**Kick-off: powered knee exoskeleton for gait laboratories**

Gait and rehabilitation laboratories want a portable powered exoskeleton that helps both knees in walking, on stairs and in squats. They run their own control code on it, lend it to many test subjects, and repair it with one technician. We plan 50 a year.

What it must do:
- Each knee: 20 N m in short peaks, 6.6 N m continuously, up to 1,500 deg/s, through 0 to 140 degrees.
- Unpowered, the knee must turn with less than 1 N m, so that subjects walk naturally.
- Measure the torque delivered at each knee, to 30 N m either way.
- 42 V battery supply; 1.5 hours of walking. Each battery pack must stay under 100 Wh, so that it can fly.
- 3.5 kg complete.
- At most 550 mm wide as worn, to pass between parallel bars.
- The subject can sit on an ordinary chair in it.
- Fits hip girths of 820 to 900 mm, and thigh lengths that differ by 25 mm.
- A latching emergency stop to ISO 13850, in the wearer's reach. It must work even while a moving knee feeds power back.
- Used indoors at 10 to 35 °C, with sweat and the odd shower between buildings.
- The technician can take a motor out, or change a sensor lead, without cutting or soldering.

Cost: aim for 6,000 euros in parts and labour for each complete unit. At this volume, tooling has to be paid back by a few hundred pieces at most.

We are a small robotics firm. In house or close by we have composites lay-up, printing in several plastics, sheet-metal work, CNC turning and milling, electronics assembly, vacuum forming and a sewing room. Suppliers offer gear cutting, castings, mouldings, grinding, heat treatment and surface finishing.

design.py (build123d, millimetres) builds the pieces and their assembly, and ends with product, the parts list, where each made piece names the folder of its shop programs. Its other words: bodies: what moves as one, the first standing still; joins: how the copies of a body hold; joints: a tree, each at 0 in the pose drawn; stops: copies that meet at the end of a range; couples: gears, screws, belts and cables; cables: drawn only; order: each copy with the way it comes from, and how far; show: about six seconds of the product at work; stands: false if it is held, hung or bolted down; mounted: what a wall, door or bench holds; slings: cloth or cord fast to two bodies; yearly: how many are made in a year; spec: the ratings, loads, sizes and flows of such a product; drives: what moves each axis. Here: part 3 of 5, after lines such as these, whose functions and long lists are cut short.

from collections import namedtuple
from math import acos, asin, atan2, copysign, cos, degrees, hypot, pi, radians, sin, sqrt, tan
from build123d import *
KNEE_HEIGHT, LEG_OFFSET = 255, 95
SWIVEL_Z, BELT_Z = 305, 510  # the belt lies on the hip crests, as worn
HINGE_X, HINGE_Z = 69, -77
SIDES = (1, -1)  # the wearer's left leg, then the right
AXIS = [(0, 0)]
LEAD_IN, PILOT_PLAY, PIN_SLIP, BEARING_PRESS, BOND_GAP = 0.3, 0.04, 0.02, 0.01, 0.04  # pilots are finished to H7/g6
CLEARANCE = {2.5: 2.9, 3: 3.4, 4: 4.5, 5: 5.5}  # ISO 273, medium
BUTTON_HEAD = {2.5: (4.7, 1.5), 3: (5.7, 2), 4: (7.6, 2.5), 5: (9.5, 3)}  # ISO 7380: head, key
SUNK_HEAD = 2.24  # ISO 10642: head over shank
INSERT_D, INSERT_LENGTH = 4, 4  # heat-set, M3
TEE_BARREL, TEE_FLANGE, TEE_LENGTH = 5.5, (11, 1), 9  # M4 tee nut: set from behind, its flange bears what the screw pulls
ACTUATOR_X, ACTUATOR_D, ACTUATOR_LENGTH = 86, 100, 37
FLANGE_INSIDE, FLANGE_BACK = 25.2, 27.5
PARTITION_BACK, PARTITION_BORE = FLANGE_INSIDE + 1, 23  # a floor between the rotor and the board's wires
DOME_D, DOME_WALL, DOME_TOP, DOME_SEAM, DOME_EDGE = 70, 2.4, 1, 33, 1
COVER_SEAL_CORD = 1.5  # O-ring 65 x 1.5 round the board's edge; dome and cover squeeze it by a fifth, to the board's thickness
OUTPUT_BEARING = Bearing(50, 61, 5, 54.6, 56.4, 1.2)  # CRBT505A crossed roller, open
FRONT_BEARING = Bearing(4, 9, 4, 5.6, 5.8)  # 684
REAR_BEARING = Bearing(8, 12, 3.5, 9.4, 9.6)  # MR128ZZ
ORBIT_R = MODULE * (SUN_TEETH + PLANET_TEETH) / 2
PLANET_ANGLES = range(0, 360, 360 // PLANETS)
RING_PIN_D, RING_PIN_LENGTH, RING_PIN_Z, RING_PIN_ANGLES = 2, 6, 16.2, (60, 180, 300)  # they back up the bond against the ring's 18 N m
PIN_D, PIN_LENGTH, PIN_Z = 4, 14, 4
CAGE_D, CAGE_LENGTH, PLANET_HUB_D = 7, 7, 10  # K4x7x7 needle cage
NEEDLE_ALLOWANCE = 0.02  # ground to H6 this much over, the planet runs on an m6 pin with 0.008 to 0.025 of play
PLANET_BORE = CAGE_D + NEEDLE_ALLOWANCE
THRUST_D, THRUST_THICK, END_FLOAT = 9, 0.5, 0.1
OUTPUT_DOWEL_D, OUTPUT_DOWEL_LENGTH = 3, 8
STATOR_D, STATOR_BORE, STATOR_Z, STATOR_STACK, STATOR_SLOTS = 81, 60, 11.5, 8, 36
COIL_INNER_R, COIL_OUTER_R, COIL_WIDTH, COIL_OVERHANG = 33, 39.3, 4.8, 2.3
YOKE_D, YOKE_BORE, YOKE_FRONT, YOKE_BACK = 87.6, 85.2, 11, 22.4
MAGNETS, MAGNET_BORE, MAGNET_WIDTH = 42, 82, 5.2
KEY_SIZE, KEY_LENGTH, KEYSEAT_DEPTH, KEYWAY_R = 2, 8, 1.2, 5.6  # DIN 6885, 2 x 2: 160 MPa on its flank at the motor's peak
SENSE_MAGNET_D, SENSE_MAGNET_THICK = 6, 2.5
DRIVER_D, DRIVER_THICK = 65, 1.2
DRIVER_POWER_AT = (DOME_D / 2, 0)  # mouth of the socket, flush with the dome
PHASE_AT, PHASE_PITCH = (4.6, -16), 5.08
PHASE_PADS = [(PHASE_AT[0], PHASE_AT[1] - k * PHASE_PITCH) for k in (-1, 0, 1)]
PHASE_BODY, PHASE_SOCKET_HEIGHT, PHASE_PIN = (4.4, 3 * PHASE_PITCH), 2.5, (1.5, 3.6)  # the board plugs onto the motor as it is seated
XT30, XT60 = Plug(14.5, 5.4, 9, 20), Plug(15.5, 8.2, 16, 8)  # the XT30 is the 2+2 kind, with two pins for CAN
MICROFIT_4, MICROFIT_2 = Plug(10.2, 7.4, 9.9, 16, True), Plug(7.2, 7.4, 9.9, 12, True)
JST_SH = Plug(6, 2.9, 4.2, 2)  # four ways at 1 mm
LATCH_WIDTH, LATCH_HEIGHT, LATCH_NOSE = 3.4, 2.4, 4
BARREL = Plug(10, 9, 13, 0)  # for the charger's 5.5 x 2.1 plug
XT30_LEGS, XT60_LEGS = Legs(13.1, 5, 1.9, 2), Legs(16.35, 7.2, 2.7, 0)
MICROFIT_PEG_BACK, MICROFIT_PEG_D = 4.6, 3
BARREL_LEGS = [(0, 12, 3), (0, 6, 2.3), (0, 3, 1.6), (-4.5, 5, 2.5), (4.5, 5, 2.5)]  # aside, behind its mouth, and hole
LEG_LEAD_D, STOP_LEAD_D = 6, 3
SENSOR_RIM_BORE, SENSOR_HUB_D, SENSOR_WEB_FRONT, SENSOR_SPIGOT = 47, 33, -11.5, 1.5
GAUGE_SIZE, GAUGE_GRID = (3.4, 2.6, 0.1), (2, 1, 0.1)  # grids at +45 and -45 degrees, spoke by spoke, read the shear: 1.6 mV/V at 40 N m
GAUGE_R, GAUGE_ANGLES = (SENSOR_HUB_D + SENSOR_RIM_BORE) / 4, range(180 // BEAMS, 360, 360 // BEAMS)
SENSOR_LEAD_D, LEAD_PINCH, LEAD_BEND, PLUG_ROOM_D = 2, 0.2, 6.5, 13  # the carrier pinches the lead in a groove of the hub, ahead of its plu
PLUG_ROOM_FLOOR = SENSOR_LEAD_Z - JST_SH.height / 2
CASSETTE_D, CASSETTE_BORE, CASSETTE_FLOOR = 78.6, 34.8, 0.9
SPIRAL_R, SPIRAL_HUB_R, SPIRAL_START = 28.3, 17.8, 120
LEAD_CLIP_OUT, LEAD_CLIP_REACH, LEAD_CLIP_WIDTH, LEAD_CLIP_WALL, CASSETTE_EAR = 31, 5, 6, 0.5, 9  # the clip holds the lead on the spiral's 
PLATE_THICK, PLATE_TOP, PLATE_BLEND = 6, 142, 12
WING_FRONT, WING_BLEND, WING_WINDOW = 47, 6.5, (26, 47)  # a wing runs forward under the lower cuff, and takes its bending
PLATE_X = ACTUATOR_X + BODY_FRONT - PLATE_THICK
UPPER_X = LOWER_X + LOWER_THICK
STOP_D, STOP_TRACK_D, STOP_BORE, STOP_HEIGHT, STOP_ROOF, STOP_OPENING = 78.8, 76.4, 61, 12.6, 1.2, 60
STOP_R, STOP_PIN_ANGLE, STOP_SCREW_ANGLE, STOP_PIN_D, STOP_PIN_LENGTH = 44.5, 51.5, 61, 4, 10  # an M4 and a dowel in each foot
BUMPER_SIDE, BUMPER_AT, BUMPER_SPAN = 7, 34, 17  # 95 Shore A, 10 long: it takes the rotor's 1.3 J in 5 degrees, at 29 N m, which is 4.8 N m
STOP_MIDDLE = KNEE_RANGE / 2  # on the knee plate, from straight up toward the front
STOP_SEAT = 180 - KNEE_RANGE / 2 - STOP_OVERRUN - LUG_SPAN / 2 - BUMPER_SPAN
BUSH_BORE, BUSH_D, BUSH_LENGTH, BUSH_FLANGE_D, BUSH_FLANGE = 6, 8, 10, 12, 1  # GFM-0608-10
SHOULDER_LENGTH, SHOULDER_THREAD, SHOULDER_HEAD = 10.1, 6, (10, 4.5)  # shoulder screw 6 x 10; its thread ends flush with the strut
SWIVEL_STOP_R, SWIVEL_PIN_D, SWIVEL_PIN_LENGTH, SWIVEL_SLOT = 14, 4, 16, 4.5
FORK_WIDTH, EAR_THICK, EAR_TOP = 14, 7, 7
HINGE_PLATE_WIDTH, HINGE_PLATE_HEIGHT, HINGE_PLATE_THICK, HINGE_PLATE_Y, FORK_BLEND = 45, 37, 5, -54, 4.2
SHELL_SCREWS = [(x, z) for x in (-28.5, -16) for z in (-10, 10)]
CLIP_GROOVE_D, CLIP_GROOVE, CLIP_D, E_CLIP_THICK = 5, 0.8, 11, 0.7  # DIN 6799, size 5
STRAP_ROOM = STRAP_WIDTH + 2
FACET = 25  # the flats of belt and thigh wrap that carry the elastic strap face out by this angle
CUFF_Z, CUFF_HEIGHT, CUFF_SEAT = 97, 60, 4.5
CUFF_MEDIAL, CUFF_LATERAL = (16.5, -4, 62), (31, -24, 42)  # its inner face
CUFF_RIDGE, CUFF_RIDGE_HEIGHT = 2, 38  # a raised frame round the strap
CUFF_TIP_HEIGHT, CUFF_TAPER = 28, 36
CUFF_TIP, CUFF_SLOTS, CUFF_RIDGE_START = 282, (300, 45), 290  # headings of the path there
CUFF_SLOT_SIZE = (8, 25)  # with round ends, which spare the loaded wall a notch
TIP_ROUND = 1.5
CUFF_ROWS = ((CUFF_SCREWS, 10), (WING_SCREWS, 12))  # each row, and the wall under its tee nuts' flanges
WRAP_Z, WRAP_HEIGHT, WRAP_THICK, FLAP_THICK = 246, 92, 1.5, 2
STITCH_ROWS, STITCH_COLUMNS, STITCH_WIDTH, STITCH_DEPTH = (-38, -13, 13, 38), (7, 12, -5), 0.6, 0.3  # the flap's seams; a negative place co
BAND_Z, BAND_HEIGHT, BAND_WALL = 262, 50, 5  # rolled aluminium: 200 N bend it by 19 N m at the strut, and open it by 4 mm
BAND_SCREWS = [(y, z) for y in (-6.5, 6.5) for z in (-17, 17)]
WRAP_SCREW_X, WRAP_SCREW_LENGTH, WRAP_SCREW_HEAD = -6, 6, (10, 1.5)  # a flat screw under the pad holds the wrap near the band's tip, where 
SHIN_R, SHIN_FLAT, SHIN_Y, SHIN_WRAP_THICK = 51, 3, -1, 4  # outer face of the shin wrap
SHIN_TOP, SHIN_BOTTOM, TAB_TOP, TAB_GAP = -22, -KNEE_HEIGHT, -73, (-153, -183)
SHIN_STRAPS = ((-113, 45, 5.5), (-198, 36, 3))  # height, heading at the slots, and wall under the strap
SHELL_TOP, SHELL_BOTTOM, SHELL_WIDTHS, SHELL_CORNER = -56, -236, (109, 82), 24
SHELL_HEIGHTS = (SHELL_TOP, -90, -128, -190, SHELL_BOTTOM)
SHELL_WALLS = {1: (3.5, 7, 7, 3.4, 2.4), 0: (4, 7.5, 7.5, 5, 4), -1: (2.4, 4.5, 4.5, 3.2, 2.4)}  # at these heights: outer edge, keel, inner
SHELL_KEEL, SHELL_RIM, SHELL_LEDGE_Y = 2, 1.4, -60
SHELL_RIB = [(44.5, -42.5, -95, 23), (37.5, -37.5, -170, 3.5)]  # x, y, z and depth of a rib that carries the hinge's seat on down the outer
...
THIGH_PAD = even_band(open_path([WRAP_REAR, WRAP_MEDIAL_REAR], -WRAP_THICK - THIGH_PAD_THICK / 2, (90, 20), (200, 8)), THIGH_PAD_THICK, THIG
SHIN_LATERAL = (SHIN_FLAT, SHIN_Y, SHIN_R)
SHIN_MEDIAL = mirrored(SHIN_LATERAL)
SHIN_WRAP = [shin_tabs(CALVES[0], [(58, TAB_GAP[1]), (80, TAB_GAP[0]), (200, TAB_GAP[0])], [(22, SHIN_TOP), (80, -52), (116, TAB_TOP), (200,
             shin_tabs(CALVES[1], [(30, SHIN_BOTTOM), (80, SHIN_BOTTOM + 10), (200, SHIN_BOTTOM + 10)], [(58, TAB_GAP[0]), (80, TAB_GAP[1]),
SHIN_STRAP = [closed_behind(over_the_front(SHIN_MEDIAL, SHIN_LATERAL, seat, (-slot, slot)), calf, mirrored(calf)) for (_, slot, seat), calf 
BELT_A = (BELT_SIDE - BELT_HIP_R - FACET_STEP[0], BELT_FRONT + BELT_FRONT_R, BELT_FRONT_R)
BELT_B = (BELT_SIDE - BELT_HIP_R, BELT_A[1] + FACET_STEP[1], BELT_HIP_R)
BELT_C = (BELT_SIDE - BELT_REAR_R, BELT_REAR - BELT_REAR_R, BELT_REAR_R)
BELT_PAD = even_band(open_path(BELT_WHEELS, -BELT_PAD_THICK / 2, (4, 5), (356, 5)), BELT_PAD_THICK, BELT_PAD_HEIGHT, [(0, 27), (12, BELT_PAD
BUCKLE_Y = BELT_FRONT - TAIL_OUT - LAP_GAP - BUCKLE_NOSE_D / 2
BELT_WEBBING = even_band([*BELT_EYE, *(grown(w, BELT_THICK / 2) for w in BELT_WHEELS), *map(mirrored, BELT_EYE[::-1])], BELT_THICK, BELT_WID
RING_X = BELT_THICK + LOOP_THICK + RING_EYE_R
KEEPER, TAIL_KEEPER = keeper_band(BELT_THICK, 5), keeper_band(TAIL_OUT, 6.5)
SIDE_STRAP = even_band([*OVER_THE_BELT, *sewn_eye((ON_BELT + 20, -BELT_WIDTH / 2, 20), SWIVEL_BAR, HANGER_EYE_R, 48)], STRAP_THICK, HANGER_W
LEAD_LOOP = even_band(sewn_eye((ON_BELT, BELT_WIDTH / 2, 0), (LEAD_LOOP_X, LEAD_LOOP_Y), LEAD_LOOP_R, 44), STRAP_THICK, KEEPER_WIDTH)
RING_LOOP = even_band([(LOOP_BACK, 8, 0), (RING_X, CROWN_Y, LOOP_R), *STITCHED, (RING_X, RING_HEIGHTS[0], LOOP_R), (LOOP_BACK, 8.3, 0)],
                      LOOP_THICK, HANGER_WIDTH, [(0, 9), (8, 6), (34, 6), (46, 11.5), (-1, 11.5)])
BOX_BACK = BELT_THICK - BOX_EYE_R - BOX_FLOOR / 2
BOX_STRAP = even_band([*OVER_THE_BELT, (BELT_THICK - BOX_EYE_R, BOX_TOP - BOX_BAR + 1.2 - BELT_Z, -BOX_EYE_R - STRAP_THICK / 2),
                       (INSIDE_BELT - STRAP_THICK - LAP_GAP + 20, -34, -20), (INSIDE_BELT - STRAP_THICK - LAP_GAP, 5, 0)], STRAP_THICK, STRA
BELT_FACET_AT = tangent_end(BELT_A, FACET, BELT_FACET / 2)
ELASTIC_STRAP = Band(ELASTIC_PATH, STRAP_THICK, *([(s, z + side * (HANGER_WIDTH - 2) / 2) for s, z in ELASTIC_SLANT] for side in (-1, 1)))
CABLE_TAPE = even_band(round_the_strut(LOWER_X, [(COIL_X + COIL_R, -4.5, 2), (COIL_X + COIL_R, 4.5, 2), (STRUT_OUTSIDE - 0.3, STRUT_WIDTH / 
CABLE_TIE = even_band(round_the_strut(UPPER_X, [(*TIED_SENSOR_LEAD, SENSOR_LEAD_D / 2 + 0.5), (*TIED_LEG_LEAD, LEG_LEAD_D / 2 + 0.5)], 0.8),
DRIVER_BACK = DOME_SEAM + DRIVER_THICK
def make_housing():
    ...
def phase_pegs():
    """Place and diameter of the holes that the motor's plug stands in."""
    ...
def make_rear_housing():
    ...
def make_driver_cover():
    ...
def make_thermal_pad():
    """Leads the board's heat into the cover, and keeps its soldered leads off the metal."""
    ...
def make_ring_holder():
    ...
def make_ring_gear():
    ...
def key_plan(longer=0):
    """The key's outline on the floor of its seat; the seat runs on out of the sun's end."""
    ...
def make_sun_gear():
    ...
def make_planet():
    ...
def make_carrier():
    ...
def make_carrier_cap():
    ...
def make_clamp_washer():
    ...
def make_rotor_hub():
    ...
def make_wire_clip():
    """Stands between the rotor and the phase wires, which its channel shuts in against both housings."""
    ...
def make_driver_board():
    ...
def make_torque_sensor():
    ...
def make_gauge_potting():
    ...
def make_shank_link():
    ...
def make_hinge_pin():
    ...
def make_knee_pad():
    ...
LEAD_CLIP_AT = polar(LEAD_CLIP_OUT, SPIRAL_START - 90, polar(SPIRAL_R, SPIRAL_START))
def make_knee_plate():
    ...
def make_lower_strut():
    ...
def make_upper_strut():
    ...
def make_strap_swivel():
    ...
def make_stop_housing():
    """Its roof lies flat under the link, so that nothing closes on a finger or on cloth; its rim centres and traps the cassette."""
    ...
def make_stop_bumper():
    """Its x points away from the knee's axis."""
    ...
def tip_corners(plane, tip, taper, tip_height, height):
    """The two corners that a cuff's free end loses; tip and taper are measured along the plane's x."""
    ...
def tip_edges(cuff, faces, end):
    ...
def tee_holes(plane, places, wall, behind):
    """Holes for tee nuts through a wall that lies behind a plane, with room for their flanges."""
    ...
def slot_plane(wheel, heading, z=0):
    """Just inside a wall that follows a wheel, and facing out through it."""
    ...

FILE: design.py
def make_lower_cuff():
    tip = CUFF_FACES[0][0]
    with BuildPart() as cuff:
        extrude(wall_section(*map(path_edges, CUFF_FACES)), CUFF_HEIGHT / 2, both=True)
        fillet(tip_edges(cuff, CUFF_FACES, 0), TIP_ROUND)
        extrude(tip_corners(Plane.YZ.rotated((0, 0, 180)), -tip[1], CUFF_TAPER, CUFF_TIP_HEIGHT, CUFF_HEIGHT), CUFF_MEDIAL[2], dir=(-1, 0, 0), mode=Mode.SUBTRACT)
        extrude(wall_section(*(path_edges(cuff_outside(out, CUFF_RIDGE_START, 1)) for out in (-1, CUFF_RIDGE))), CUFF_RIDGE_HEIGHT / 2, both=True)
        with Locations((PLATE_X, -WING_FRONT - 0.2, 0)):  # its seat on the wing; the step in front locates it
            Box(WING_FRONT, 2 * WING_FRONT, CUFF_HEIGHT, align=(Align.MIN, Align.MIN, Align.CENTER), mode=Mode.SUBTRACT)
        add(strap_way(CUFF_STRAP, CUFF_MEDIAL, CUFF_LATERAL, CUFF_SEAT, CUFF_SLOTS), mode=Mode.SUBTRACT)
        for wheel, heading in zip((CUFF_MEDIAL, CUFF_LATERAL), CUFF_SLOTS):
            with BuildSketch(slot_plane(wheel, heading)):
                RectangleRounded(*CUFF_SLOT_SIZE, 3.5)
            extrude(amount=CUFF_SLOT_SIZE[1], mode=Mode.SUBTRACT)
        for screws, wall in CUFF_ROWS:
            add(tee_holes(Plane.YZ.offset(PLATE_X), screws, wall, TEE_LENGTH), mode=Mode.SUBTRACT)
    return cuff.part


def make_upper_band():
    with BuildPart() as band:
        add(band_solid(UPPER_BAND))
        with BuildSketch(Plane.YZ.offset(UPPER_X)):
            with Locations(*BAND_SCREWS):
                Circle(4 / 2)
        extrude(amount=-BAND_WALL, mode=Mode.SUBTRACT)
        with BuildSketch(Plane.XZ.offset(-WRAP_BACK)):
            with Locations((WRAP_SCREW_X, 0)):
                Circle(4 / 2)
        extrude(amount=-BAND_WALL, mode=Mode.SUBTRACT)
    return band.part


def shell_section(share):
    """A section of the shin shell, from 0 at its top to 1 at its bottom: a crescent with a keel, thickest toward the hinge."""
    length = SHELL_TOP - SHELL_BOTTOM
    down = length * share
    from_end = min(down, length - down) + 0.6
    corner = SHELL_CORNER - sqrt(SHELL_CORNER**2 - max(SHELL_CORNER - from_end, 0) ** 2)
    half_width = (SHELL_WIDTHS[0] + (SHELL_WIDTHS[1] - SHELL_WIDTHS[0]) * share) / 2
    rim = SHELL_RIM * max(1 - from_end / 14, 0) ** 2
    z = SHELL_TOP - down
    wall = {side: edge_height([(SHELL_TOP - height, thick) for height, thick in zip(SHELL_HEIGHTS, walls)], down) for side, walls in SHELL_WALLS.items()}
    sides = []
    for side in SIDES:
        span = degrees(asin((half_width - SHIN_FLAT) / (SHIN_R + wall[side])) - corner / SHIN_R)
        outer = [(0, SHIN_Y - SHIN_R - wall[0] - rim)]
        outer += [polar(SHIN_R + rim + (wall[0] - SHELL_KEEL) * (1 - k / 6) + wall[side] * k / 6 + SHELL_KEEL * (1 - k / 6) ** 2 * 0.85, span * k / 6 - 90, SHIN_LATERAL) for k in range(1, 7)]
        points = [(side * x, y, z) for x, y in (*outer, polar(SHIN_R - 2, span - 90, SHIN_LATERAL))]
        sides.append([Edge.make_spline(points[:-1], parameters=list(range(7))), Edge.make_line(*points[-2:])])
    return Face(Wire([*sides[0], Edge.make_three_point_arc(sides[0][1] @ 1, (0, SHIN_Y - SHIN_R + 3, z), sides[1][1] @ 1), *sides[1][::-1]]))


def make_shin_shell_left():
    plate_edge = HINGE_X + FORK_WIDTH / 2 - HINGE_PLATE_WIDTH - 0.3
    boss_edge = HINGE_X - FORK_WIDTH / 2 - 0.3
    nuts = [(HINGE_X + x, HINGE_Z + z) for x, z in SHELL_SCREWS]
    with BuildPart() as shell:
        loft([shell_section((1 - cos(pi * k / 24)) / 2) for k in range(25)])
        with BuildSketch(Plane.XY.offset(HINGE_Z)):  # the seat of the hinge plate, and a ledge that runs out toward the keel
            Polygon(*chamfered([(2, -53), (4, SHELL_LEDGE_Y), (plate_edge, SHELL_LEDGE_Y, 3), (plate_edge, HINGE_PLATE_Y), (boss_edge, HINGE_PLATE_Y, FORK_BLEND), (boss_edge, -34), (50, -24), (20, -30)]), align=None)
        extrude(amount=HINGE_PLATE_HEIGHT / 2, both=True)
        for x, y, z, depth in SHELL_RIB:
            with BuildSketch(Plane.XY.offset(z)):
                with Locations((x, y)):
                    RectangleRounded(SHELL_RIB_WIDTH, depth, 1.5, align=(Align.MIN, Align.CENTER))
        loft()
        with BuildSketch():  # the shin wrap lies here
            with Locations((0, SHIN_Y)):
                SlotCenterToCenter(2 * SHIN_FLAT, 2 * SHIN_R)
        extrude(amount=SHIN_BOTTOM, mode=Mode.SUBTRACT)
        for strap, (z, slot, seat), width in zip(SHIN_STRAP, SHIN_STRAPS, SHELL_SLOTS):
            add(Pos(0, 0, z) * strap_way(strap, SHIN_MEDIAL, SHIN_LATERAL, seat, (-slot, slot)), mode=Mode.SUBTRACT)
            for wheel, side in zip((SHIN_LATERAL, SHIN_MEDIAL), SIDES):
                with BuildSketch(slot_plane(wheel, side * slot, z)):
                    Rectangle(width, STRAP_ROOM)
                extrude(amount=STRAP_ROOM, mode=Mode.SUBTRACT)
                with BuildSketch(slot_plane(wheel, side * slot, z)):
                    with Locations((side * SLOT_MOUTH, 0)):
                        Rectangle(SLOT_MOUTH, STRAP_ROOM)
                extrude(amount=SLOT_MOUTH, mode=Mode.SUBTRACT)
        fillet(shell.edges().sort_by_distance((SHELL_RIB[0][0] + SHELL_RIB_WIDTH, SHELL_RIB[0][1], SHIN_STRAPS[0][0]))[0], SHELL_RIB_EDGE)
        add(tee_holes(Plane.XZ.offset(-HINGE_PLATE_Y), nuts, TEE_LENGTH, SHIN_R), mode=Mode.SUBTRACT)
        with BuildSketch(Plane.XZ.offset(-HINGE_PLATE_Y - TEE_LENGTH)):
            with Locations(*nuts[:2]):
                Rectangle(nuts[2][0] - nuts[0][0], TEE_GAP, align=(Align.MIN, Align.CENTER))
        extrude(amount=-SHIN_R, mode=Mode.SUBTRACT)
    return shell.part


def make_shin_shell_right():
    return mirror(make_shin_shell_left(), Plane.YZ)


# ================================================================ soft goods
def make_shin_wrap():
    with BuildPart() as wrap:
        for tabs in SHIN_WRAP:
            add(band_solid(tabs))
    return wrap.part


def make_upper_shin_strap():
    return band_solid(SHIN_STRAP[0])


def make_lower_shin_strap():
    return band_solid(SHIN_STRAP[1])


def make_cuff_pad():
    return band_solid(CUFF_PAD)


def make_cuff_strap():
    return band_solid(CUFF_STRAP)


def make_rear_pad():
    return band_solid(REAR_PAD)


def make_pad_stiffener():
    return band_solid(PAD_STIFFENER)


def make_thigh_wrap():
    with BuildPart() as wrap:
        add(band_solid(THIGH_WRAP))
        with BuildSketch(Plane.XZ.offset(-WRAP_BACK)):
            with Locations(*WRAP_HOLES):
                Circle(CLEARANCE[4] / 2)
        extrude(amount=WRAP_THICK, mode=Mode.SUBTRACT)
    return wrap.part


def make_wrap_flap():
    path, face = runs(WRAP_FLAP.wheels), -FLAP_THICK / 2
    with BuildPart() as flap:
        add(band_solid(WRAP_FLAP))
        for z in STITCH_ROWS:
            extrude(wall_section(path_edges(WRAP_FLAP.wheels, face + STITCH_DEPTH), path_edges(WRAP_FLAP.wheels, face - 1), z), STITCH_WIDTH / 2, both=True, mode=Mode.SUBTRACT)
        for along in (s % length_of(WRAP_FLAP.wheels) for s in STITCH_COLUMNS):
            with BuildSketch():
                Polygon(*[on_path(path, along + way * STITCH_WIDTH / 2, left) for way, left in ((-1, face - 1), (1, face - 1), (1, face + STITCH_DEPTH), (-1, face + STITCH_DEPTH))], align=None)
            extrude(amount=WRAP_HEIGHT, both=True, mode=Mode.SUBTRACT)
    return flap.part


def make_thigh_pad():
    return band_solid(THIGH_PAD)


def make_belt_pad():
    return band_solid(BELT_PAD)


def make_belt_webbing():
    return band_solid(BELT_WEBBING)


def make_side_strap():
    return band_solid(SIDE_STRAP)


def make_lead_loop():
    return band_solid(LEAD_LOOP)


def make_ring_loop():
    return band_solid(RING_LOOP)


def make_belt_keeper():
    return band_solid(KEEPER)


def make_tail_keeper():
    return band_solid(TAIL_KEEPER)


def make_box_strap():
    return band_solid(BOX_STRAP)


def make_elastic_strap_left():
    return band_solid(ELASTIC_STRAP)


def make_elastic_strap_right():
    return mirror(make_elastic_strap_left(), Plane.XY)


def make_stop_pod():
    """Its z points out from the belt's webbing, and its y up."""
    belt_r = BELT_HIP_R + BELT_THICK
    with BuildPart() as pod:
        with BuildSketch(Plane.XY.offset(POD_WALL)):
            RectangleRounded(*POD_FLANGE, 4)
        extrude(amount=-POD_WALL - POD_FOOT)
        with Locations((0, 0, -belt_r)):
            Cylinder(belt_r + POD_WALL, POD_FLANGE[1], rotation=(90, 0, 0), mode=Mode.INTERSECT)
        extrude(discs(AXIS, POD_D, POD_DEPTH), -POD_DEPTH - POD_FOOT)
        chamfer(pod.edges().group_by(Axis.Z)[-1], 1)
        with Locations((0, 0, -belt_r)):
            Cylinder(belt_r, POD_FLANGE[1], rotation=(90, 0, 0), mode=Mode.SUBTRACT)
        extrude(discs(AXIS, POD_D - 2 * POD_WALL, POD_DEPTH - POD_WALL), -2 * POD_DEPTH, mode=Mode.SUBTRACT)
        extrude(discs(AXIS, BUTTON_D + 0.2, 0), POD_DEPTH, mode=Mode.SUBTRACT)
        extrude(discs(POD_STITCHES, 1.5, 0), POD_DEPTH, both=True, mode=Mode.SUBTRACT)
        with Locations(Location((0, -POD_D / 2, POD_LEAD_Z), (90, 0, 0))):  # the lead leaves downward
            Cylinder(STOP_LEAD_D / 2 + 0.1, 3 * POD_WALL, mode=Mode.SUBTRACT)
    return pod.part


# ================================================================ control box
BOARD_POSTS = [(BOARD_X + x, y) for x, y in BOARD_HOLES]
BOARD_TOP = BOARD_Z + BOARD_THICK
WALL_SOCKETS = [(CHARGE_SOCKET, BARREL), *((x, XT30) for x in POWER_SOCKETS), *((x, MICROFIT_4) for x in (*SENSOR_SOCKETS, STOP_SOCKET))]
LID_Z = BOX_DEPTH + GASKET_GAP


def box_outline(out, z):
    with BuildSketch(Plane.XY.offset(z)) as outline:
        RectangleRounded(BOX_WIDTH + 2 * out, BOX_HEIGHT + 2 * out, BOX_CORNER + out)
    return outline.sketch


def latch_windows():
    with BuildSketch(Plane.XZ.offset(-SOCKET_Y)) as windows:
        for x, plug in WALL_SOCKETS:
            if plug.latch:
                with Locations((BOARD_X + x, BOARD_TOP + plug.height)):
                    Rectangle(LATCH_WIDTH + 1, LATCH_HEIGHT + 1.5, align=(Align.CENTER, Align.MIN))
    return windows.sketch


def make_control_box():
    with BuildPart() as box:
        extrude(box_outline(0, 0), BOX_DEPTH - RIM_THICK - RIM_OUT)
        extrude(box_outline(RIM_OUT, BOX_DEPTH - RIM_THICK - RIM_OUT), RIM_THICK + RIM_OUT)
        chamfer(box.edges().filter_by_position(Axis.Z, BOX_DEPTH - RIM_THICK - RIM_OUT, BOX_DEPTH - RIM_THICK - RIM_OUT).filter_by(
            lambda e: abs(e.center().X) > BOX_WIDTH / 2 + 0.1 or abs(e.center().Y) > BOX_HEIGHT / 2 + 0.1 or (e.geom_type == GeomType.CIRCLE and e.radius > BOX_CORNER + 0.1)), RIM_OUT - 0.1)
        with BuildSketch(Plane.XY.offset(BOX_FLOOR)):
            Rectangle(BOX_WIDTH - 2 * BOX_WALL, BOX_HEIGHT - 2 * BOX_WALL)
            with Locations(*[(x + copysign(1, x), y + copysign(1, y)) for x, y in LID_SCREWS]):
                RectangleRounded(POST_D + 2, POST_D + 2, POST_D / 2, mode=Mode.SUBTRACT)
        extrude(amount=BOX_DEPTH, mode=Mode.SUBTRACT)
        with BuildSketch(Plane.XY.offset(BOX_FLOOR)):  # posts of the board
            with Locations(*BOARD_POSTS[2:]):
                Circle(POST_D / 2)
            with Locations(*[(x - 1, y) for x, y in BOARD_POSTS[:2]]):
                RectangleRounded(POST_D + 2, POST_D, 2)
        extrude(amount=BOARD_Z - BOX_FLOOR)
        with Locations((BOX_WALL / 2 - BOX_WIDTH / 2, 0, BOX_FLOOR)):  # the rib between the packs
            Box(*PACK_RIB, align=(Align.MIN, Align.CENTER, Align.MIN))
        extrude(discs(BOARD_POSTS, INSERT_D, BOARD_Z), -INSERT_LENGTH - 2, mode=Mode.SUBTRACT)
        extrude(discs(LID_SCREWS, POST_D - 1, BOX_DEPTH), GASKET_GAP)
        extrude(discs(LID_SCREWS, INSERT_D, LID_Z), -INSERT_LENGTH - 2, mode=Mode.SUBTRACT)
        way_wide, slot, way_high = STRAP_WAY
        with Locations((0, BOX_HEIGHT / 2, BOX_FLOOR)):  # the wall between the straps and the cells
            Box(2 * (max(BOX_STRAPS_X) + STRAP_WAY_WALL) + way_wide, BOX_BAR + slot + STRAP_WAY_WALL, way_high + STRAP_WAY_WALL, align=(Align.CENTER, Align.MAX, Align.MIN))
        for x in BOX_STRAPS_X:  # outside it, each strap turns round a bar at the floor's upper edge
            with Locations((x, BOX_HEIGHT / 2 - BOX_BAR, 0)):
                Box(way_wide, slot, BOX_FLOOR, align=(Align.CENTER, Align.MAX, Align.MIN), mode=Mode.SUBTRACT)
            with Locations((x, BOX_HEIGHT / 2, BOX_FLOOR)):
                Box(way_wide, BOX_BAR + slot, way_high, align=(Align.CENTER, Align.MAX, Align.MIN), mode=Mode.SUBTRACT)
        with BuildSketch(Plane.XZ.offset(-SOCKET_Y)):  # each socket fills its window, and the board's tab rests on the sill
            for x, plug in WALL_SOCKETS:
                with Locations((BOARD_X + x, BOARD_Z)):
                    Rectangle(plug.width + 0.5, BOARD_THICK + plug.height + 0.3, align=(Align.CENTER, Align.MIN))
        extrude(amount=-BOX_WALL, mode=Mode.SUBTRACT)
        extrude(latch_windows(), -BOX_WALL, mode=Mode.SUBTRACT)
        with Locations((BOX_WIDTH / 2, *SWITCH_AT)):
            Box(2 * BOX_WALL, SWITCH_BODY[1] + 0.2, SWITCH_BODY[0] + 0.2, mode=Mode.SUBTRACT)
    return box.part


LID_LENGTH, LID_INSIDE = BOX_WIDTH + 2 * RIM_OUT, BOX_HEIGHT + 2 * (RIM_OUT + LID_PLAY)


def make_box_lid():
    """Clear, so that the board stays in view; its lips are bent hot, to a radius of its thickness."""
    with BuildPart() as lid:
        with BuildSketch(Plane.YZ) as section:
            with Locations((0, -LID_LIP)):
                Rectangle(LID_INSIDE + 2 * LID_THICK, LID_LIP + LID_THICK, align=(Align.CENTER, Align.MIN))
                Rectangle(LID_INSIDE, LID_LIP, align=(Align.CENTER, Align.MIN), mode=Mode.SUBTRACT)
            inner, outer = section.vertices().group_by(Axis.Y)[1:]
            fillet(outer, 2 * LID_THICK)
            fillet([section.vertices().sort_by_distance(corner)[0] for corner in inner], LID_THICK)
        extrude(amount=LID_LENGTH / 2, both=True)
        extrude(discs(LID_SCREWS, CLEARANCE[3], 0), LID_THICK, mode=Mode.SUBTRACT)
    return lid.part


def make_lid_gasket():
    with BuildPart() as gasket:
        extrude(box_outline(RIM_OUT, 0), GASKET_THICK)
        extrude(box_outline(RIM_OUT - GASKET_WIDTH, 0), GASKET_THICK, mode=Mode.SUBTRACT)
    return gasket.part


def make_socket_seal():
    """In the box's own place."""
    with BuildPart() as seal:
        with Locations((BOARD_X + BOARD_POST_X, SOCKET_Y + BOX_WALL, BOARD_Z - BOX_WALL)):
            Box(*SOCKET_SEAL, align=Align.MIN)
        with Locations((BOARD_X, SOCKET_Y + BOARD_SLIDE, BOARD_Z)):
            Box(*BOARD_SIZE, BOARD_THICK, align=(Align.CENTER, Align.MIN, Align.MIN), mode=Mode.SUBTRACT)
        for x, plug in WALL_SOCKETS:
            with Locations((BOARD_X + x, SOCKET_Y, BOARD_Z)):
                Box(plug.width, plug.socket, BOARD_THICK + plug.height, align=(Align.CENTER, Align.MIN, Align.MIN), mode=Mode.SUBTRACT)
        extrude(latch_windows(), -LATCH_NOSE - 0.3, mode=Mode.SUBTRACT)
    return seal.part


def make_control_board():
    right, top = BOARD_SIZE[0] / 2, BOARD_SIZE[1] / 2
    with BuildPart() as board:
        with BuildSketch() as outline:
            Rectangle(*BOARD_SIZE)
            with Locations((BOARD_POST_X, SOCKET_Y + BOARD_SLIDE)):
                Rectangle(right - BOARD_POST_X, top, align=Align.MIN)
            with Locations((BOARD_POST_X, top - BOARD_SLIDE + 0.5)):
                Rectangle(right, top, align=(Align.MAX, Align.MIN), mode=Mode.SUBTRACT)
            for x, plug in WALL_SOCKETS:
                with Locations((x, SOCKET_Y + 0.2)):
                    Rectangle(plug.width - 1, top, align=(Align.CENTER, Align.MIN))
            fillet(outline.vertices(), 0.8)
            with Locations(*BOARD_HOLES):
                Circle(3.2 / 2, mode=Mode.SUBTRACT)
            with Locations((BATTERY_AT[0] - XT60_LEGS.back, BATTERY_AT[1])), GridLocations(0, XT60_LEGS.pitch, 1, 2):
                Circle(XT60_LEGS.hole / 2, mode=Mode.SUBTRACT)
            with Locations(*[(x + XT30_LEGS.aside, SOCKET_Y + XT30_LEGS.back) for x in POWER_SOCKETS]), GridLocations(XT30_LEGS.pitch, 0, 2, 1):
                Circle(XT30_LEGS.hole / 2, mode=Mode.SUBTRACT)
            with Locations(*[(x, SOCKET_Y + MICROFIT_PEG_BACK) for x in (*SENSOR_SOCKETS, STOP_SOCKET)], (SWITCH_SOCKET[0] - MICROFIT_PEG_BACK, SWITCH_SOCKET[1])):
                Circle(MICROFIT_PEG_D / 2, mode=Mode.SUBTRACT)
            for aside, back, hole in BARREL_LEGS:
                with Locations((CHARGE_SOCKET + aside, SOCKET_Y + back)):
                    Circle(hole / 2, mode=Mode.SUBTRACT)
        extrude(amount=BOARD_THICK)
    return board.part


# ================================================================ bought parts
def key_socket(across, z):
    with BuildSketch(Plane.XY.offset(z)) as socket:
        RegularPolygon(across / 2, 6, major_radius=False)
    return socket.sketch


def make_button_screw(d, length):
    (head_d, key), high = BUTTON_HEAD[d], 0.55 * d
    with BuildPart() as screw:
        with BuildSketch(Plane.XZ):
            with BuildLine():
                Polyline((0.39 * d, high), (0, high), (0, -length), (0.38 * d, -length), (d / 2, 0.12 * d - length), (d / 2, 0), (head_d / 2, 0), (head_d / 2, 0.08 * d))
                RadiusArc((head_d / 2, 0.08 * d), (0.39 * d, high), -d)
            make_face()
        revolve(axis=Axis.Z)
        extrude(key_socket(key, high), -0.35 * d, mode=Mode.SUBTRACT)
    return screw.part


def make_sunk_screw(d, length):
    head_r = SUNK_HEAD * d / 2
    with BuildPart() as screw:
        revolve(half_section([(0, 0), (0, -length), (d / 2, -length, 0.1 * d), (d / 2, d / 2 - head_r), (head_r, 0)]), Axis.Z)
        extrude(key_socket(BUTTON_HEAD[d][1], 0), -0.4 * d, mode=Mode.SUBTRACT)
    return screw.part


def make_o_ring(bore, cord):
    with BuildPart() as ring:
        Torus((bore + cord) / 2, cord / 2)
    return ring.part


def make_tee_nut():
    """Its flange bears at z = 0; its prongs are left off."""
    flange_r, back = TEE_FLANGE[0] / 2, -TEE_FLANGE[1]
    with BuildPart() as nut:
        revolve(half_section([(4 / 2, back), (flange_r, back), (flange_r, 0), (TEE_BARREL / 2, 0), (TEE_BARREL / 2, TEE_LENGTH + back, LEAD_IN), (4 / 2, TEE_LENGTH + back)]), Axis.Z)
    return nut.part


def make_rotor_key():
    with BuildPart() as key:
        extrude(key_plan(), KEY_SIZE)
    return key.part


def make_gauge(hand):
    """A foil whose grid lies at 45 degrees to the spoke, to one hand or the other."""
    with BuildPart() as gauge:
        Box(*GAUGE_SIZE, align=(Align.CENTER, Align.CENTER, Align.MIN))
        with Locations(Location((0, 0, GAUGE_SIZE[2]), hand * 45)):
            Box(*GAUGE_GRID, align=(Align.CENTER, Align.CENTER, Align.MIN))
    return gauge.part


def make_lead_clip():
    """A P-clip that stands on z = 0; the lead runs along y."""
    outside_r = SENSOR_LEAD_D / 2 + LEAD_CLIP_WALL
    with BuildPart() as clip:
        with BuildSketch(Plane.XZ):
            Rectangle(LEAD_CLIP_REACH + LEAD_CLIP_WIDTH / 2, 2 * LEAD_CLIP_WALL, align=Align.MIN)
            with Locations((0, outside_r)):
                Circle(outside_r)
                Circle(SENSOR_LEAD_D / 2, mode=Mode.SUBTRACT)
        extrude(amount=LEAD_CLIP_WIDTH / 2, both=True)
        extrude(discs([(LEAD_CLIP_REACH, 0)], 3.2, 0), outside_r, mode=Mode.SUBTRACT)
    return clip.part


def make_shoulder_screw():
    head_r, high = SHOULDER_HEAD[0] / 2, SHOULDER_HEAD[1]
    shoulder_r, tip = (BUSH_BORE - 0.04) / 2, -SHOULDER_LENGTH - SHOULDER_THREAD
    with BuildPart() as screw:
        revolve(half_section([(0, tip), (2.5, tip, 0.5), (2.5, -SHOULDER_LENGTH), (shoulder_r, -SHOULDER_LENGTH), (shoulder_r, 0), (head_r, 0), (head_r, high, 0.5), (0, high)]), Axis.Z)
        extrude(key_socket(3, high), -2.5, mode=Mode.SUBTRACT)
    return screw.part


def make_wrap_screw():
    head_r, high = WRAP_SCREW_HEAD[0] / 2, WRAP_SCREW_HEAD[1]
    with BuildPart() as screw:
        revolve(half_section([(0, -WRAP_SCREW_LENGTH), (4 / 2, -WRAP_SCREW_LENGTH, 0.5), (4 / 2, 0), (head_r, 0), (head_r, high, 1), (0, high)]), Axis.Z)
        extrude(key_socket(2, high), -high, mode=Mode.SUBTRACT)
    return screw.part


def make_dowel(d, length, chamfer=None):
    chamfer = chamfer or d / 10
    with BuildPart() as dowel:
        revolve(half_section([(0, 0), (d / 2, 0, chamfer), (d / 2, length, chamfer), (0, length)]), Axis.Z)
    return dowel.part


def make_sleeve(bore, outside, z0, z1):
    with BuildPart() as sleeve:
        revolve(half_section([corner[:2] for corner in washer(bore, outside, z0, z1)]), Axis.Z)
    return sleeve.part


def make_inner_ring(bearing):
    with BuildPart() as ring:
        revolve(half_section([(bearing.bore / 2, 0, 0.15), (bearing.inner / 2, 0), (bearing.inner / 2, bearing.width), (bearing.bore / 2, bearing.width, 0.15)]), Axis.Z)
    return ring.part


def make_outer_ring(bearing):
    """The outer ring, with its shields or its row of rollers, which reach to the inner ring."""
    seal_r, seal = bearing.inner / 2 + 0.03, bearing.recess
    with BuildPart() as ring:
        revolve(half_section([(seal_r, seal), (bearing.outer / 2, seal), (bearing.outer / 2, 0), (bearing.outside / 2, 0, 0.2), (bearing.outside / 2, bearing.width, 0.2),
                              (bearing.outer / 2, bearing.width), (bearing.outer / 2, bearing.width - seal), (seal_r, bearing.width - seal)]), Axis.Z)
    return ring.part


def make_bush():
    sleeve_end = BUSH_FLANGE - BUSH_LENGTH
    with BuildPart() as bush:
        revolve(half_section([(BUSH_BORE / 2, sleeve_end), (BUSH_D / 2, sleeve_end, LEAD_IN), (BUSH_D / 2, 0), (BUSH_FLANGE_D / 2, 0), (BUSH_FLANGE_D / 2, BUSH_FLANGE), (BUSH_BORE / 2, BUSH_FLANGE, LEAD_IN)]), Axis.Z)
    return bush.part


def make_e_clip():
    with BuildPart() as clip:
        with BuildSketch():
            Circle(CLIP_D / 2)
            Circle(CLIP_GROOVE_D / 2, mode=Mode.SUBTRACT)
            Rectangle(CLIP_D, 4.1, align=(Align.MIN, Align.CENTER), mode=Mode.SUBTRACT)
        extrude(amount=E_CLIP_THICK)
    return clip.part


def make_stator():
    with BuildPart() as stator:
        with BuildSketch(Plane.XY.offset(STATOR_Z)):
            Circle(STATOR_D / 2)
            Circle(STATOR_BORE / 2, mode=Mode.SUBTRACT)
            with PolarLocations(STATOR_D / 2, STATOR_SLOTS, 180 / STATOR_SLOTS):
                Rectangle(STATOR_D - 2 * COIL_INNER_R, 0.8, mode=Mode.SUBTRACT)
        extrude(amount=STATOR_STACK)
        with BuildSketch(Plane.XY.offset(STATOR_Z - COIL_OVERHANG)):
            with PolarLocations((COIL_INNER_R + COIL_OUTER_R) / 2, STATOR_SLOTS):
                Rectangle(COIL_OUTER_R - COIL_INNER_R, COIL_WIDTH)
        extrude(amount=STATOR_STACK + 2 * COIL_OVERHANG)
    return stator.part


def make_magnet_ring():
    with BuildPart() as rotor:
        extrude(discs([(0, 0)], YOKE_D, YOKE_FRONT), YOKE_BACK - YOKE_FRONT)
        Hole(YOKE_BORE / 2)
        with BuildSketch(Plane.XY.offset(STATOR_Z)):
            with PolarLocations(MAGNET_BORE / 2, MAGNETS):
                Rectangle((YOKE_BORE - MAGNET_BORE) / 2 + 0.3, MAGNET_WIDTH, align=(Align.MIN, Align.CENTER))
        extrude(amount=STATOR_STACK)
    return rotor.part


def make_block(size, edge=0):
    with BuildPart() as block:
        Box(*size, align=(Align.CENTER, Align.CENTER, Align.MIN))
        if edge:
            fillet(block.edges(), edge)
    return block.part


def make_inertial_sensor():
    with BuildPart() as case:
        with BuildSketch():
            RectangleRounded(*IMU_SIZE[:2], 5)
        extrude(amount=IMU_SIZE[2])
        fillet(case.edges().group_by(Axis.Z)[-1], 2)
    return case.part


def keyed_section(plug, less):
    with BuildSketch(Plane.YZ) as section:
        with Locations((0, plug.height / 2)):
            Rectangle(plug.width - 2 * less, plug.height - 2 * less)
        chamfer(section.vertices().group_by(Axis.X)[0], (plug.height - 2 * less) / 4)
    return section.sketch


def make_socket(plug):
    """Its mouth is at the origin and faces +x; it lies on z = 0."""
    with BuildPart() as socket:
        Box(plug.socket, plug.width, plug.height, align=(Align.MAX, Align.CENTER, Align.MIN))
        extrude(keyed_section(plug, 0.7), -0.7 * plug.socket, mode=Mode.SUBTRACT)
    return socket.part


def make_plug(plug):
    with BuildPart() as body:
        extrude(keyed_section(plug, 0.1), plug.grip)
        extrude(keyed_section(plug, 0.7), -0.7 * plug.socket)
        if plug.latch:  # a rocker on a rib: pressing its tail lifts its nose
            with BuildSketch(Plane.XZ):
                with Locations((0, plug.height)):
                    Polygon((-LATCH_NOSE, 0.4), (2, 0.9), (2, -1), (4, -1), (4, 0.9), (10, 1.4), (10, LATCH_HEIGHT), (-LATCH_NOSE, LATCH_HEIGHT - 0.5), align=None)
            extrude(amount=LATCH_WIDTH / 2, both=True)
    return body.part


def make_charge_socket():
    with BuildPart() as socket:
        Box(BARREL.socket, BARREL.width, BARREL.height, align=(Align.MAX, Align.CENTER, Align.MIN))
        with BuildSketch(Plane.YZ):
            with Locations((0, BARREL.height / 2)):
                Circle(6 / 2)
                Circle(2 / 2, mode=Mode.SUBTRACT)
        extrude(amount=-9, mode=Mode.SUBTRACT)
    return socket.part

def make_phase_socket():
    """In the driver board's own x and y, on its face."""
    with BuildPart() as socket:
        with Locations(PHASE_AT):
            Box(*PHASE_BODY, PHASE_SOCKET_HEIGHT, align=(Align.CENTER, Align.CENTER, Align.MIN))
        extrude(discs(PHASE_PADS, PHASE_PIN[0], PHASE_SOCKET_HEIGHT), PHASE_PIN[1])
    return socket.part


def make_phase_plug():
    """In the actuator's own place: it stands on the rear housing's floor."""
    top = DOME_SEAM - PHASE_SOCKET_HEIGHT
    with BuildPart() as plug:
        with Locations((PHASE_AT[0], -PHASE_AT[1], PARTITION_BACK)):
            Box(*PHASE_BODY, top - PARTITION_BACK, align=(Align.CENTER, Align.CENTER, Align.MIN))
        extrude(discs([(x, -y) for x, y in PHASE_PADS], PHASE_PIN[0], top), -PHASE_PIN[1] - 0.2, mode=Mode.SUBTRACT)
        for place, d in phase_pegs():
            extrude(discs([place], d, PARTITION_BACK), FLANGE_INSIDE - PARTITION_BACK)
    return plug.part


def make_stop_switch():
    """A latching mushroom button; its panel's face is at z = 0."""
    head_r, neck = MUSHROOM_D / 2, MUSHROOM_HEIGHT - 8
    with BuildPart() as button:
        revolve(half_section([(0, -BUTTON_BEHIND), (BUTTON_D / 2, -BUTTON_BEHIND), (BUTTON_D / 2, 0), (11, 0), (11, 5, 1), (7, 5), (7, neck), (head_r, neck), (head_r, MUSHROOM_HEIGHT), (0, MUSHROOM_HEIGHT)]), Axis.Z)
        fillet(button.edges().group_by(Axis.Z)[-1], 5)
    return button.part


def make_microcontroller():
    """A Teensy 3.6 on two rows of headers, with its chip, card holder and USB socket."""
    length, width, thick = TEENSY_SIZE
    with BuildPart() as module:
        with GridLocations(0, TEENSY_ROWS, 1, 2):
            Box(length, 2.5, TEENSY_STAND, align=(Align.CENTER, Align.CENTER, Align.MIN))
        with Locations((0, 0, TEENSY_STAND)):
            Box(length, width, thick, align=(Align.CENTER, Align.CENTER, Align.MIN))
        for x, size in ((-27.5, (6, 7.5, 2.6)), (0, (13, 13, 1.4)), (23, (12, 12, 1.5))):
            with Locations((x, 0, TEENSY_STAND + thick)):
                Box(*size, align=(Align.CENTER, Align.CENTER, Align.MIN))
    return module.part


def make_radio():
    with BuildPart() as module:
        Box(*RADIO_SIZE, align=(Align.CENTER, Align.CENTER, Align.MIN))
        with Locations((0, -2, RADIO_SIZE[2])):
            Box(10, 10, 2, align=(Align.CENTER, Align.CENTER, Align.MIN))
    return module.part


def make_rocker_switch():
    with BuildPart() as switch:
        Box(*SWITCH_BODY, align=(Align.CENTER, Align.CENTER, Align.MAX))
        Box(*SWITCH_BEZEL, align=(Align.CENTER, Align.CENTER, Align.MIN))
        with Locations((-3.5, 0, -SWITCH_BODY[2]), (3.5, 0, -SWITCH_BODY[2])):
            Box(0.8, 4.8, 6, align=(Align.CENTER, Align.CENTER, Align.MAX))
        with BuildSketch(Plane.XZ):
            Polygon((-8.3, SWITCH_BEZEL[2]), (8.3, SWITCH_BEZEL[2]), (8.3, ROCKER_HEIGHT), (0, 3.4), (-8.3, 3), align=None)
        extrude(amount=5, both=True)
    return switch.part


def make_switch_boot():
    """In the switch's own place."""
    length, width, _ = SWITCH_BEZEL
    with BuildPart() as boot:
        with Locations((0, 0, -BOOT_WALL)):
            Box(length + 2 * BOOT_WALL, width + 2 * BOOT_WALL, ROCKER_HEIGHT + 3 * BOOT_WALL, align=(Align.CENTER, Align.CENTER, Align.MIN))
        fillet(boot.edges().group_by(Axis.Z)[-1], BOOT_WALL)
        Box(length, width, ROCKER_HEIGHT + BOOT_WALL, align=(Align.CENTER, Align.CENTER, Align.MIN), mode=Mode.SUBTRACT)
        Box(*SWITCH_BODY, align=(Align.CENTER, Align.CENTER, Align.MAX), mode=Mode.SUBTRACT)
    return boot.part


def make_d_ring():
    half = RING_WIDTH / 2
    with BuildPart() as ring:
        with BuildLine() as wire:
            FilletPolyline((-half, RING_LEG), (-half, 0), (half, 0), (half, RING_LEG), radius=2)
            ThreePointArc((half, RING_LEG), (0, RING_LEG + half), (-half, RING_LEG))
        with BuildSketch(Plane(wire.wire() @ 0, z_dir=wire.wire() % 0)):
            Circle(RING_WIRE / 2)
        sweep(path=wire.wire())
    return ring.part


def buckle_end(side):
    """The ladder lock at one end of the buckle."""
    with BuildPart() as end:
        with BuildSketch():
            with Locations((side * (BUCKLE_LENGTH / 2 - 12), 0)):
                RectangleRounded(24, BUCKLE_HEIGHT, 3)
            with Locations((side * (BUCKLE_BAR_X + 4), 0)):
                RectangleRounded(20, BELT_WIDTH + 2, 0.8, mode=Mode.SUBTRACT)
        extrude(amount=BUCKLE_THICK / 2 - 0.4, both=True)
        with BuildSketch(Plane.XZ):
            with Locations((side * BUCKLE_BAR_X, BUCKLE_BAR_RISE)):
                Circle(BUCKLE_BAR_D / 2)
            with Locations((side * BUCKLE_NOSE_X, BUCKLE_BAR_RISE / 2)):
                SlotCenterToCenter(BUCKLE_BAR_RISE, BUCKLE_NOSE_D, rotation=90)
        extrude(amount=BELT_WIDTH / 2 + 1.5, both=True)
    return end.part


def make_buckle_body():
    with BuildPart() as body:
        with BuildSketch():
            with Locations((-24, 0)):
                RectangleRounded(24 + BUCKLE_JOINT, BUCKLE_HEIGHT, 2, align=(Align.MIN, Align.CENTER))
            with Locations((-8, BUCKLE_HEIGHT / 2 + 3), (-8, -BUCKLE_HEIGHT / 2 - 3)):
                Circle(13, mode=Mode.SUBTRACT)
        extrude(amount=BUCKLE_THICK / 2, both=True)
        with Locations((-20, 0, 0)):
            Box(40, BUCKLE_HEIGHT - 5, BUCKLE_THICK - 4, align=(Align.MIN, Align.CENTER, Align.CENTER), mode=Mode.SUBTRACT)
        add(buckle_end(-1))
    return body.part


def make_buckle_prong():
    edge = BUCKLE_HEIGHT / 2 - 2.6
    with BuildPart() as prong:
        with BuildSketch():
            for side in SIDES:
                Polygon(*[(x, side * y) for x, y in ((13, edge), (2, edge), (2, edge + 2), (-8, edge + 1.5), (-18, edge - 4), (-16, edge - 8), (13, edge - 4))][::side], align=None)
            Rectangle(28, 8)
        extrude(amount=BUCKLE_THICK / 2 - 2.1, both=True)
        with Locations((BUCKLE_JOINT + 0.1, 0, 0)):
            Box(12, BUCKLE_HEIGHT, BUCKLE_THICK, align=(Align.MIN, Align.CENTER, Align.CENTER))
        add(buckle_end(1))
    return prong.part


# ================================================================ places
def lateral(side, x, z=0):
    """On a leg: z outward, x up."""
    return Location(Plane((side * (LEG_OFFSET + x), 0, KNEE_HEIGHT + z), x_dir=(0, 0, 1), z_dir=(side, 0, 0)))


def either_face(side, x, thick):
    """A flat plate serves both legs: the right one shows its other face. Its y points forward."""
    return Location(Plane((side * (LEG_OFFSET + x + thick / 2) - thick / 2, 0, KNEE_HEIGHT), x_dir=(0, 0, 1), z_dir=(1, 0, 0)))


def upright(side, x=0, y=0, z=0):
    return Location((side * (LEG_OFFSET + x), y, KNEE_HEIGHT + z))


def either_way_up(side, z):
    """A cuff serves both legs: the right one is turned over."""
    return upright(side, z=z) * Rot(0, 90 - 90 * side, 0)


def on_belt(side, point, heading):
    outward = Vector(*polar(1, side * heading - 90))
    return Location(Plane((side * point[0], point[1], KNEE_HEIGHT + BELT_Z), x_dir=outward, z_dir=outward.cross(Vector(0, 0, 1))))


def heads_out(frames, places, z):
    return [frame * Pos(*place, z) for frame in frames for place in places]


def heads_in(frames, places, z):
    return [frame * Location((*place, z), (180, 0, 0)) for frame in frames for place in places]


def on_knee_plate(side, point=(0, 0), angle=0):
    """On the plate's inner face, with z inward; point and angle are the plate's own."""
    return heads_in([lateral(side, PLATE_X)], [(point[0], side * point[1])], 0)[0] * Rot(0, 0, -side * angle)


def in_stop_track(side, way):
    """A bumper's place: against its seat, and under the housing's roof."""
    return on_knee_plate(side, angle=STOP_MIDDLE + way * (STOP_SEAT + BUMPER_SPAN / 2)) * Location((BUMPER_AT, 0, STOP_HEIGHT - STOP_ROOF - BUMPER_SIDE / 2), (90, 0, 0))


def on_band_side(side):
    """On the upper band's flat just behind the strut, which no seat reaches; z outward, x up."""
    flat = runs(UPPER_BAND.wheels)[2]
    (x, y), (out, back) = on_run(flat, flat.length / 2, -BAND_WALL / 2), polar(1, flat.heading - 90)
    return Location(Plane((side * (LEG_OFFSET + x), y, KNEE_HEIGHT + BAND_Z), x_dir=(0, 0, 1), z_dir=(side * out, back, 0)))


def on_cuff(side, x, screws):
    return [upright(side, x, y, CUFF_Z + z) * Rot(0, side * 90, 0) for y, z in screws]


def legs(x, z=0):
    return [lateral(side, x, z) for side in SIDES]


ACTUATORS = legs(ACTUATOR_X)
ORBIT = around(ORBIT_R, PLANET_ANGLES)
DRIVERS = heads_in(ACTUATORS, AXIS, DRIVER_BACK)
HINGES = [upright(side, HINGE_X, 0, HINGE_Z) for side in SIDES]
FACING_BACK, FACING_FRONT = Rot(-90, 0, 0), Rot(90, 0, 0)
FACETS = [on_belt(side, BELT_FACET_AT, FACET) for side in SIDES]
LEAD_LOOPS = [on_belt(side, tangent_end(BELT_C, LEAD_LOOP_HEADING, 0), LEAD_LOOP_HEADING) for side in SIDES]
BOX = Location(Plane((0, BELT_REAR + BOX_BACK, KNEE_HEIGHT + BOX_TOP - BOX_HEIGHT / 2), x_dir=(-1, 0, 0), z_dir=(0, 1, 0)))
BOARD = BOX * Pos(BOARD_X, 0, BOARD_TOP)
DRIVER_POWER = [driver * Pos(*DRIVER_POWER_AT, DRIVER_THICK) for driver in DRIVERS]
BOX_POWER, BOX_SENSOR, (BOX_CHARGE, BOX_STOP) = ([BOARD * Location((x, SOCKET_Y, 0), (0, 0, -90)) for x in xs] for xs in (POWER_SOCKETS, SENSOR_SOCKETS, (CHARGE_SOCKET, STOP_SOCKET)))
ROCKER = BOX * Location((BOX_WIDTH / 2 + BOOT_WALL - BOOT_SQUEEZE, *SWITCH_AT), (0, 90, 0))
BOX_BATTERY, BOX_SWITCH = BOARD * Pos(*BATTERY_AT), BOARD * Pos(*SWITCH_SOCKET)
POD = on_belt(-1, tangent_end(grown(BELT_B, BELT_THICK), POD_HEADING, 0), POD_HEADING) * Rot(0, 90, 0)
LEAD_CLIPS = [on_knee_plate(side, LEAD_CLIP_AT, SPIRAL_START) * Pos(0, 0, CASSETTE_FLOOR) for side in SIDES]
BRIDGE_PLUGS = heads_out(ACTUATORS, AXIS, PLUG_ROOM_FLOOR)
GAUGE_PLACES = [Rot(0, 0, angle) * Location((GAUGE_R, 0, SENSOR_WEB_FRONT), (180, 0, 0)) for angle in GAUGE_ANGLES]
PACK_Z = BOX_FLOOR + PACK_TAPE[2]
PACKS = [(PACK_X, PACK_Y), (PACK_X, -PACK_Y)]
LEG_NAMES = ("left", "right")

if __name__ == "__main__":
    sunk_6, sunk_8, sunk_10 = (make_sunk_screw(2.5, length) for length in (6, 8, 10))
    housing_screw, box_screw, mount_screw, link_screw = make_button_screw(2.5, 10), make_button_screw(3, 6), make_button_screw(3, 10), make_button_screw(3, 14)
    band_screw, shell_screw, sensor_screw, cuff_screw = (make_button_screw(4, length) for length in (10, 14, 16, 22))
    strut_screw, shoulder_screw, wrap_screw = make_button_screw(5, 14), make_shoulder_screw(), make_wrap_screw()
    insert, tee_nut = make_sleeve(3, INSERT_D, -INSERT_LENGTH, 0), make_tee_nut()
    housing, rear_housing, driver_cover, ring_holder, ring_gear = make_housing(), make_rear_housing(), make_driver_cover(), make_ring_holder(), make_ring_gear()
    sun_gear, planet, carrier, carrier_cap, clamp_washer = make_sun_gear(), make_planet(), make_carrier(), make_carrier_cap(), make_clamp_washer()
    stator, magnet_ring, rotor_hub, wire_clip, driver_board = make_stator(), make_magnet_ring(), make_rotor_hub(), make_wire_clip(), make_driver_board()
    output_inner, front_inner, rear_inner = map(make_inner_ring, (OUTPUT_BEARING, FRONT_BEARING, REAR_BEARING))
    output_outer, front_outer, rear_outer = map(make_outer_ring, (OUTPUT_BEARING, FRONT_BEARING, REAR_BEARING))
    planet_pin, rotor_key, output_dowel = make_dowel(PIN_D, PIN_LENGTH), make_rotor_key(), make_dowel(OUTPUT_DOWEL_D, OUTPUT_DOWEL_LENGTH)
    stop_pin, swivel_pin, sense_magnet = make_dowel(STOP_PIN_D, STOP_PIN_LENGTH), make_dowel(SWIVEL_PIN_D, SWIVEL_PIN_LENGTH), make_dowel(SENSE_MAGNET_D, SENSE_MAGNET_THICK, 0.2)
    needle_cage, thrust_washer = make_sleeve(PIN_D + NEEDLE_ALLOWANCE, PLANET_BORE, 0, CAGE_LENGTH), make_sleeve(PIN_D + 0.1, THRUST_D, 0, THRUST_THICK)  # the needles lie out against the planet
    torque_sensor, shank_link, knee_pad, bush = make_torque_sensor(), make_shank_link(), make_knee_pad(), make_bush()
    gauge, counter_gauge, lead_clip, stop_housing = make_gauge(1), make_gauge(-1), make_lead_clip(), make_stop_housing()
    knee_plate, lower_strut, upper_strut, swivel, bumper = make_knee_plate(), make_lower_strut(), make_upper_strut(), make_strap_swivel(), make_stop_bumper()
    ring_pin, hinge_pin, e_clip, inertial_sensor = make_dowel(RING_PIN_D, RING_PIN_LENGTH), make_hinge_pin(), make_e_clip(), make_inertial_sensor()
    thermal_pad, cover_seal, potting = make_thermal_pad(), make_o_ring(DRIVER_D, COVER_SEAL_CORD), make_gauge_potting()
    bridge_socket, bridge_plug = make_socket(JST_SH), make_plug(JST_SH)
    rear_pad, pad_stiffener, tail_keeper = make_rear_pad(), make_pad_stiffener(), make_tail_keeper()
    lower_cuff, cuff_pad, cuff_strap, upper_band = make_lower_cuff(), make_cuff_pad(), make_cuff_strap(), make_upper_band()
    thigh_wrap, wrap_flap, thigh_pad, shin_wrap = make_thigh_wrap(), make_wrap_flap(), make_thigh_pad(), make_shin_wrap()
    upper_shin_strap, lower_shin_strap, cable_tape, cable_tie = make_upper_shin_strap(), make_lower_shin_strap(), band_solid(CABLE_TAPE), band_solid(CABLE_TIE)
    side_strap, ring_loop, lead_loop, d_ring, keeper, box_strap = make_side_strap(), make_ring_loop(), make_lead_loop(), make_d_ring(), make_belt_keeper(), make_box_strap()
    power_socket, power_plug, signal_socket, signal_plug = make_socket(XT30), make_plug(XT30), make_socket(MICROFIT_4), make_plug(MICROFIT_4)
    phase_socket, phase_plug = make_phase_socket(), make_phase_plug()
    pack, pack_tape = make_block(PACK_SIZE, 3), make_block(PACK_TAPE)
    belt_level, buckle_place = Pos(0, 0, KNEE_HEIGHT + BELT_Z), Location((0, BUCKLE_Y, KNEE_HEIGHT + BELT_Z), (90, 0, 0))
    knee_plates = [either_face(side, PLATE_X, PLATE_THICK) for side in SIDES]

    assembly = Compound(children=[
        belt_level * make_belt_webbing(),  # Belt webbing-1
        belt_level * make_belt_pad(),  # Belt pad-1
        buckle_place * make_buckle_body(),  # Buckle body-1
        buckle_place * make_buckle_prong(),  # Buckle prong-1
        *[on_belt(side, tangent_end(wheel, heading, 0), heading) * keeper for side in SIDES for wheel, heading in zip((BELT_B, BELT_C), KEEPER_HEADINGS)],  # Belt keeper
        *[on_belt(side, tangent_end(BELT_A, TAIL_KEEPER_HEADING, 0), TAIL_KEEPER_HEADING) * tail_keeper for side in SIDES],  # Tail keeper
        *[facet * ring_loop for facet in FACETS],  # Ring loop
        *[place * lead_loop for place in LEAD_LOOPS],  # Lead loop
        *[facet * Location((RING_X, y, 0), (0, 90, 0)) * d_ring for facet in FACETS for y in RING_HEIGHTS],  # D-ring
        FACETS[0] * make_elastic_strap_left(),  # Elastic strap left-1
        FACETS[1] * make_elastic_strap_right(),  # Elastic strap right-1
        *[on_belt(side, (BELT_SIDE, 0), 90) * side_strap for side in SIDES],  # Side strap
        *[on_belt(1, (x, BELT_REAR), 180) * box_strap for x in BOX_STRAPS_X],  # Box strap
        POD * make_stop_pod(),  # Stop pod-1
        POD * Pos(0, 0, POD_DEPTH) * make_stop_switch(),  # Stop switch-1
        POD * Pos(0, 0, POD_DEPTH - POD_WALL) * make_sleeve(BUTTON_D, BUTTON_NUT[0], -BUTTON_NUT[1], 0),  # Switch nut-1

        BOX * make_control_box(),  # Control box-1
        BOX * Pos(0, 0, BOX_DEPTH) * make_lid_gasket(),  # Lid gasket-1
        BOX * Pos(0, 0, LID_Z) * make_box_lid(),  # Box lid-1
        BOX * make_socket_seal(),  # Socket seal-1
        *[place * insert for place in heads_out([BOX], BOARD_POSTS, BOARD_Z) + heads_out([BOX], LID_SCREWS, LID_Z)],  # Box insert
        *[place * box_screw for place in heads_out([BOX], BOARD_POSTS, BOARD_TOP)],  # Board screw
        *[place * box_screw for place in heads_out([BOX], LID_SCREWS, LID_Z + LID_THICK)],  # Lid screw
        *[place * pack_tape for place in heads_out([BOX], PACKS, BOX_FLOOR)],  # Pack tape
        *[place * pack for place in heads_out([BOX], PACKS, PACK_Z)],  # Battery pack
        BOX * Pos(BOARD_X, 0, BOARD_Z) * make_control_board(),  # Control board-1
        BOARD * Pos(*TEENSY_AT) * make_microcontroller(),  # Microcontroller-1
        BOARD * Pos(*RADIO_AT) * make_radio(),  # Radio module-1
        BOX_BATTERY * make_socket(XT60),  # Battery socket-1
        BOX_BATTERY * make_plug(XT60),  # Battery plug-1
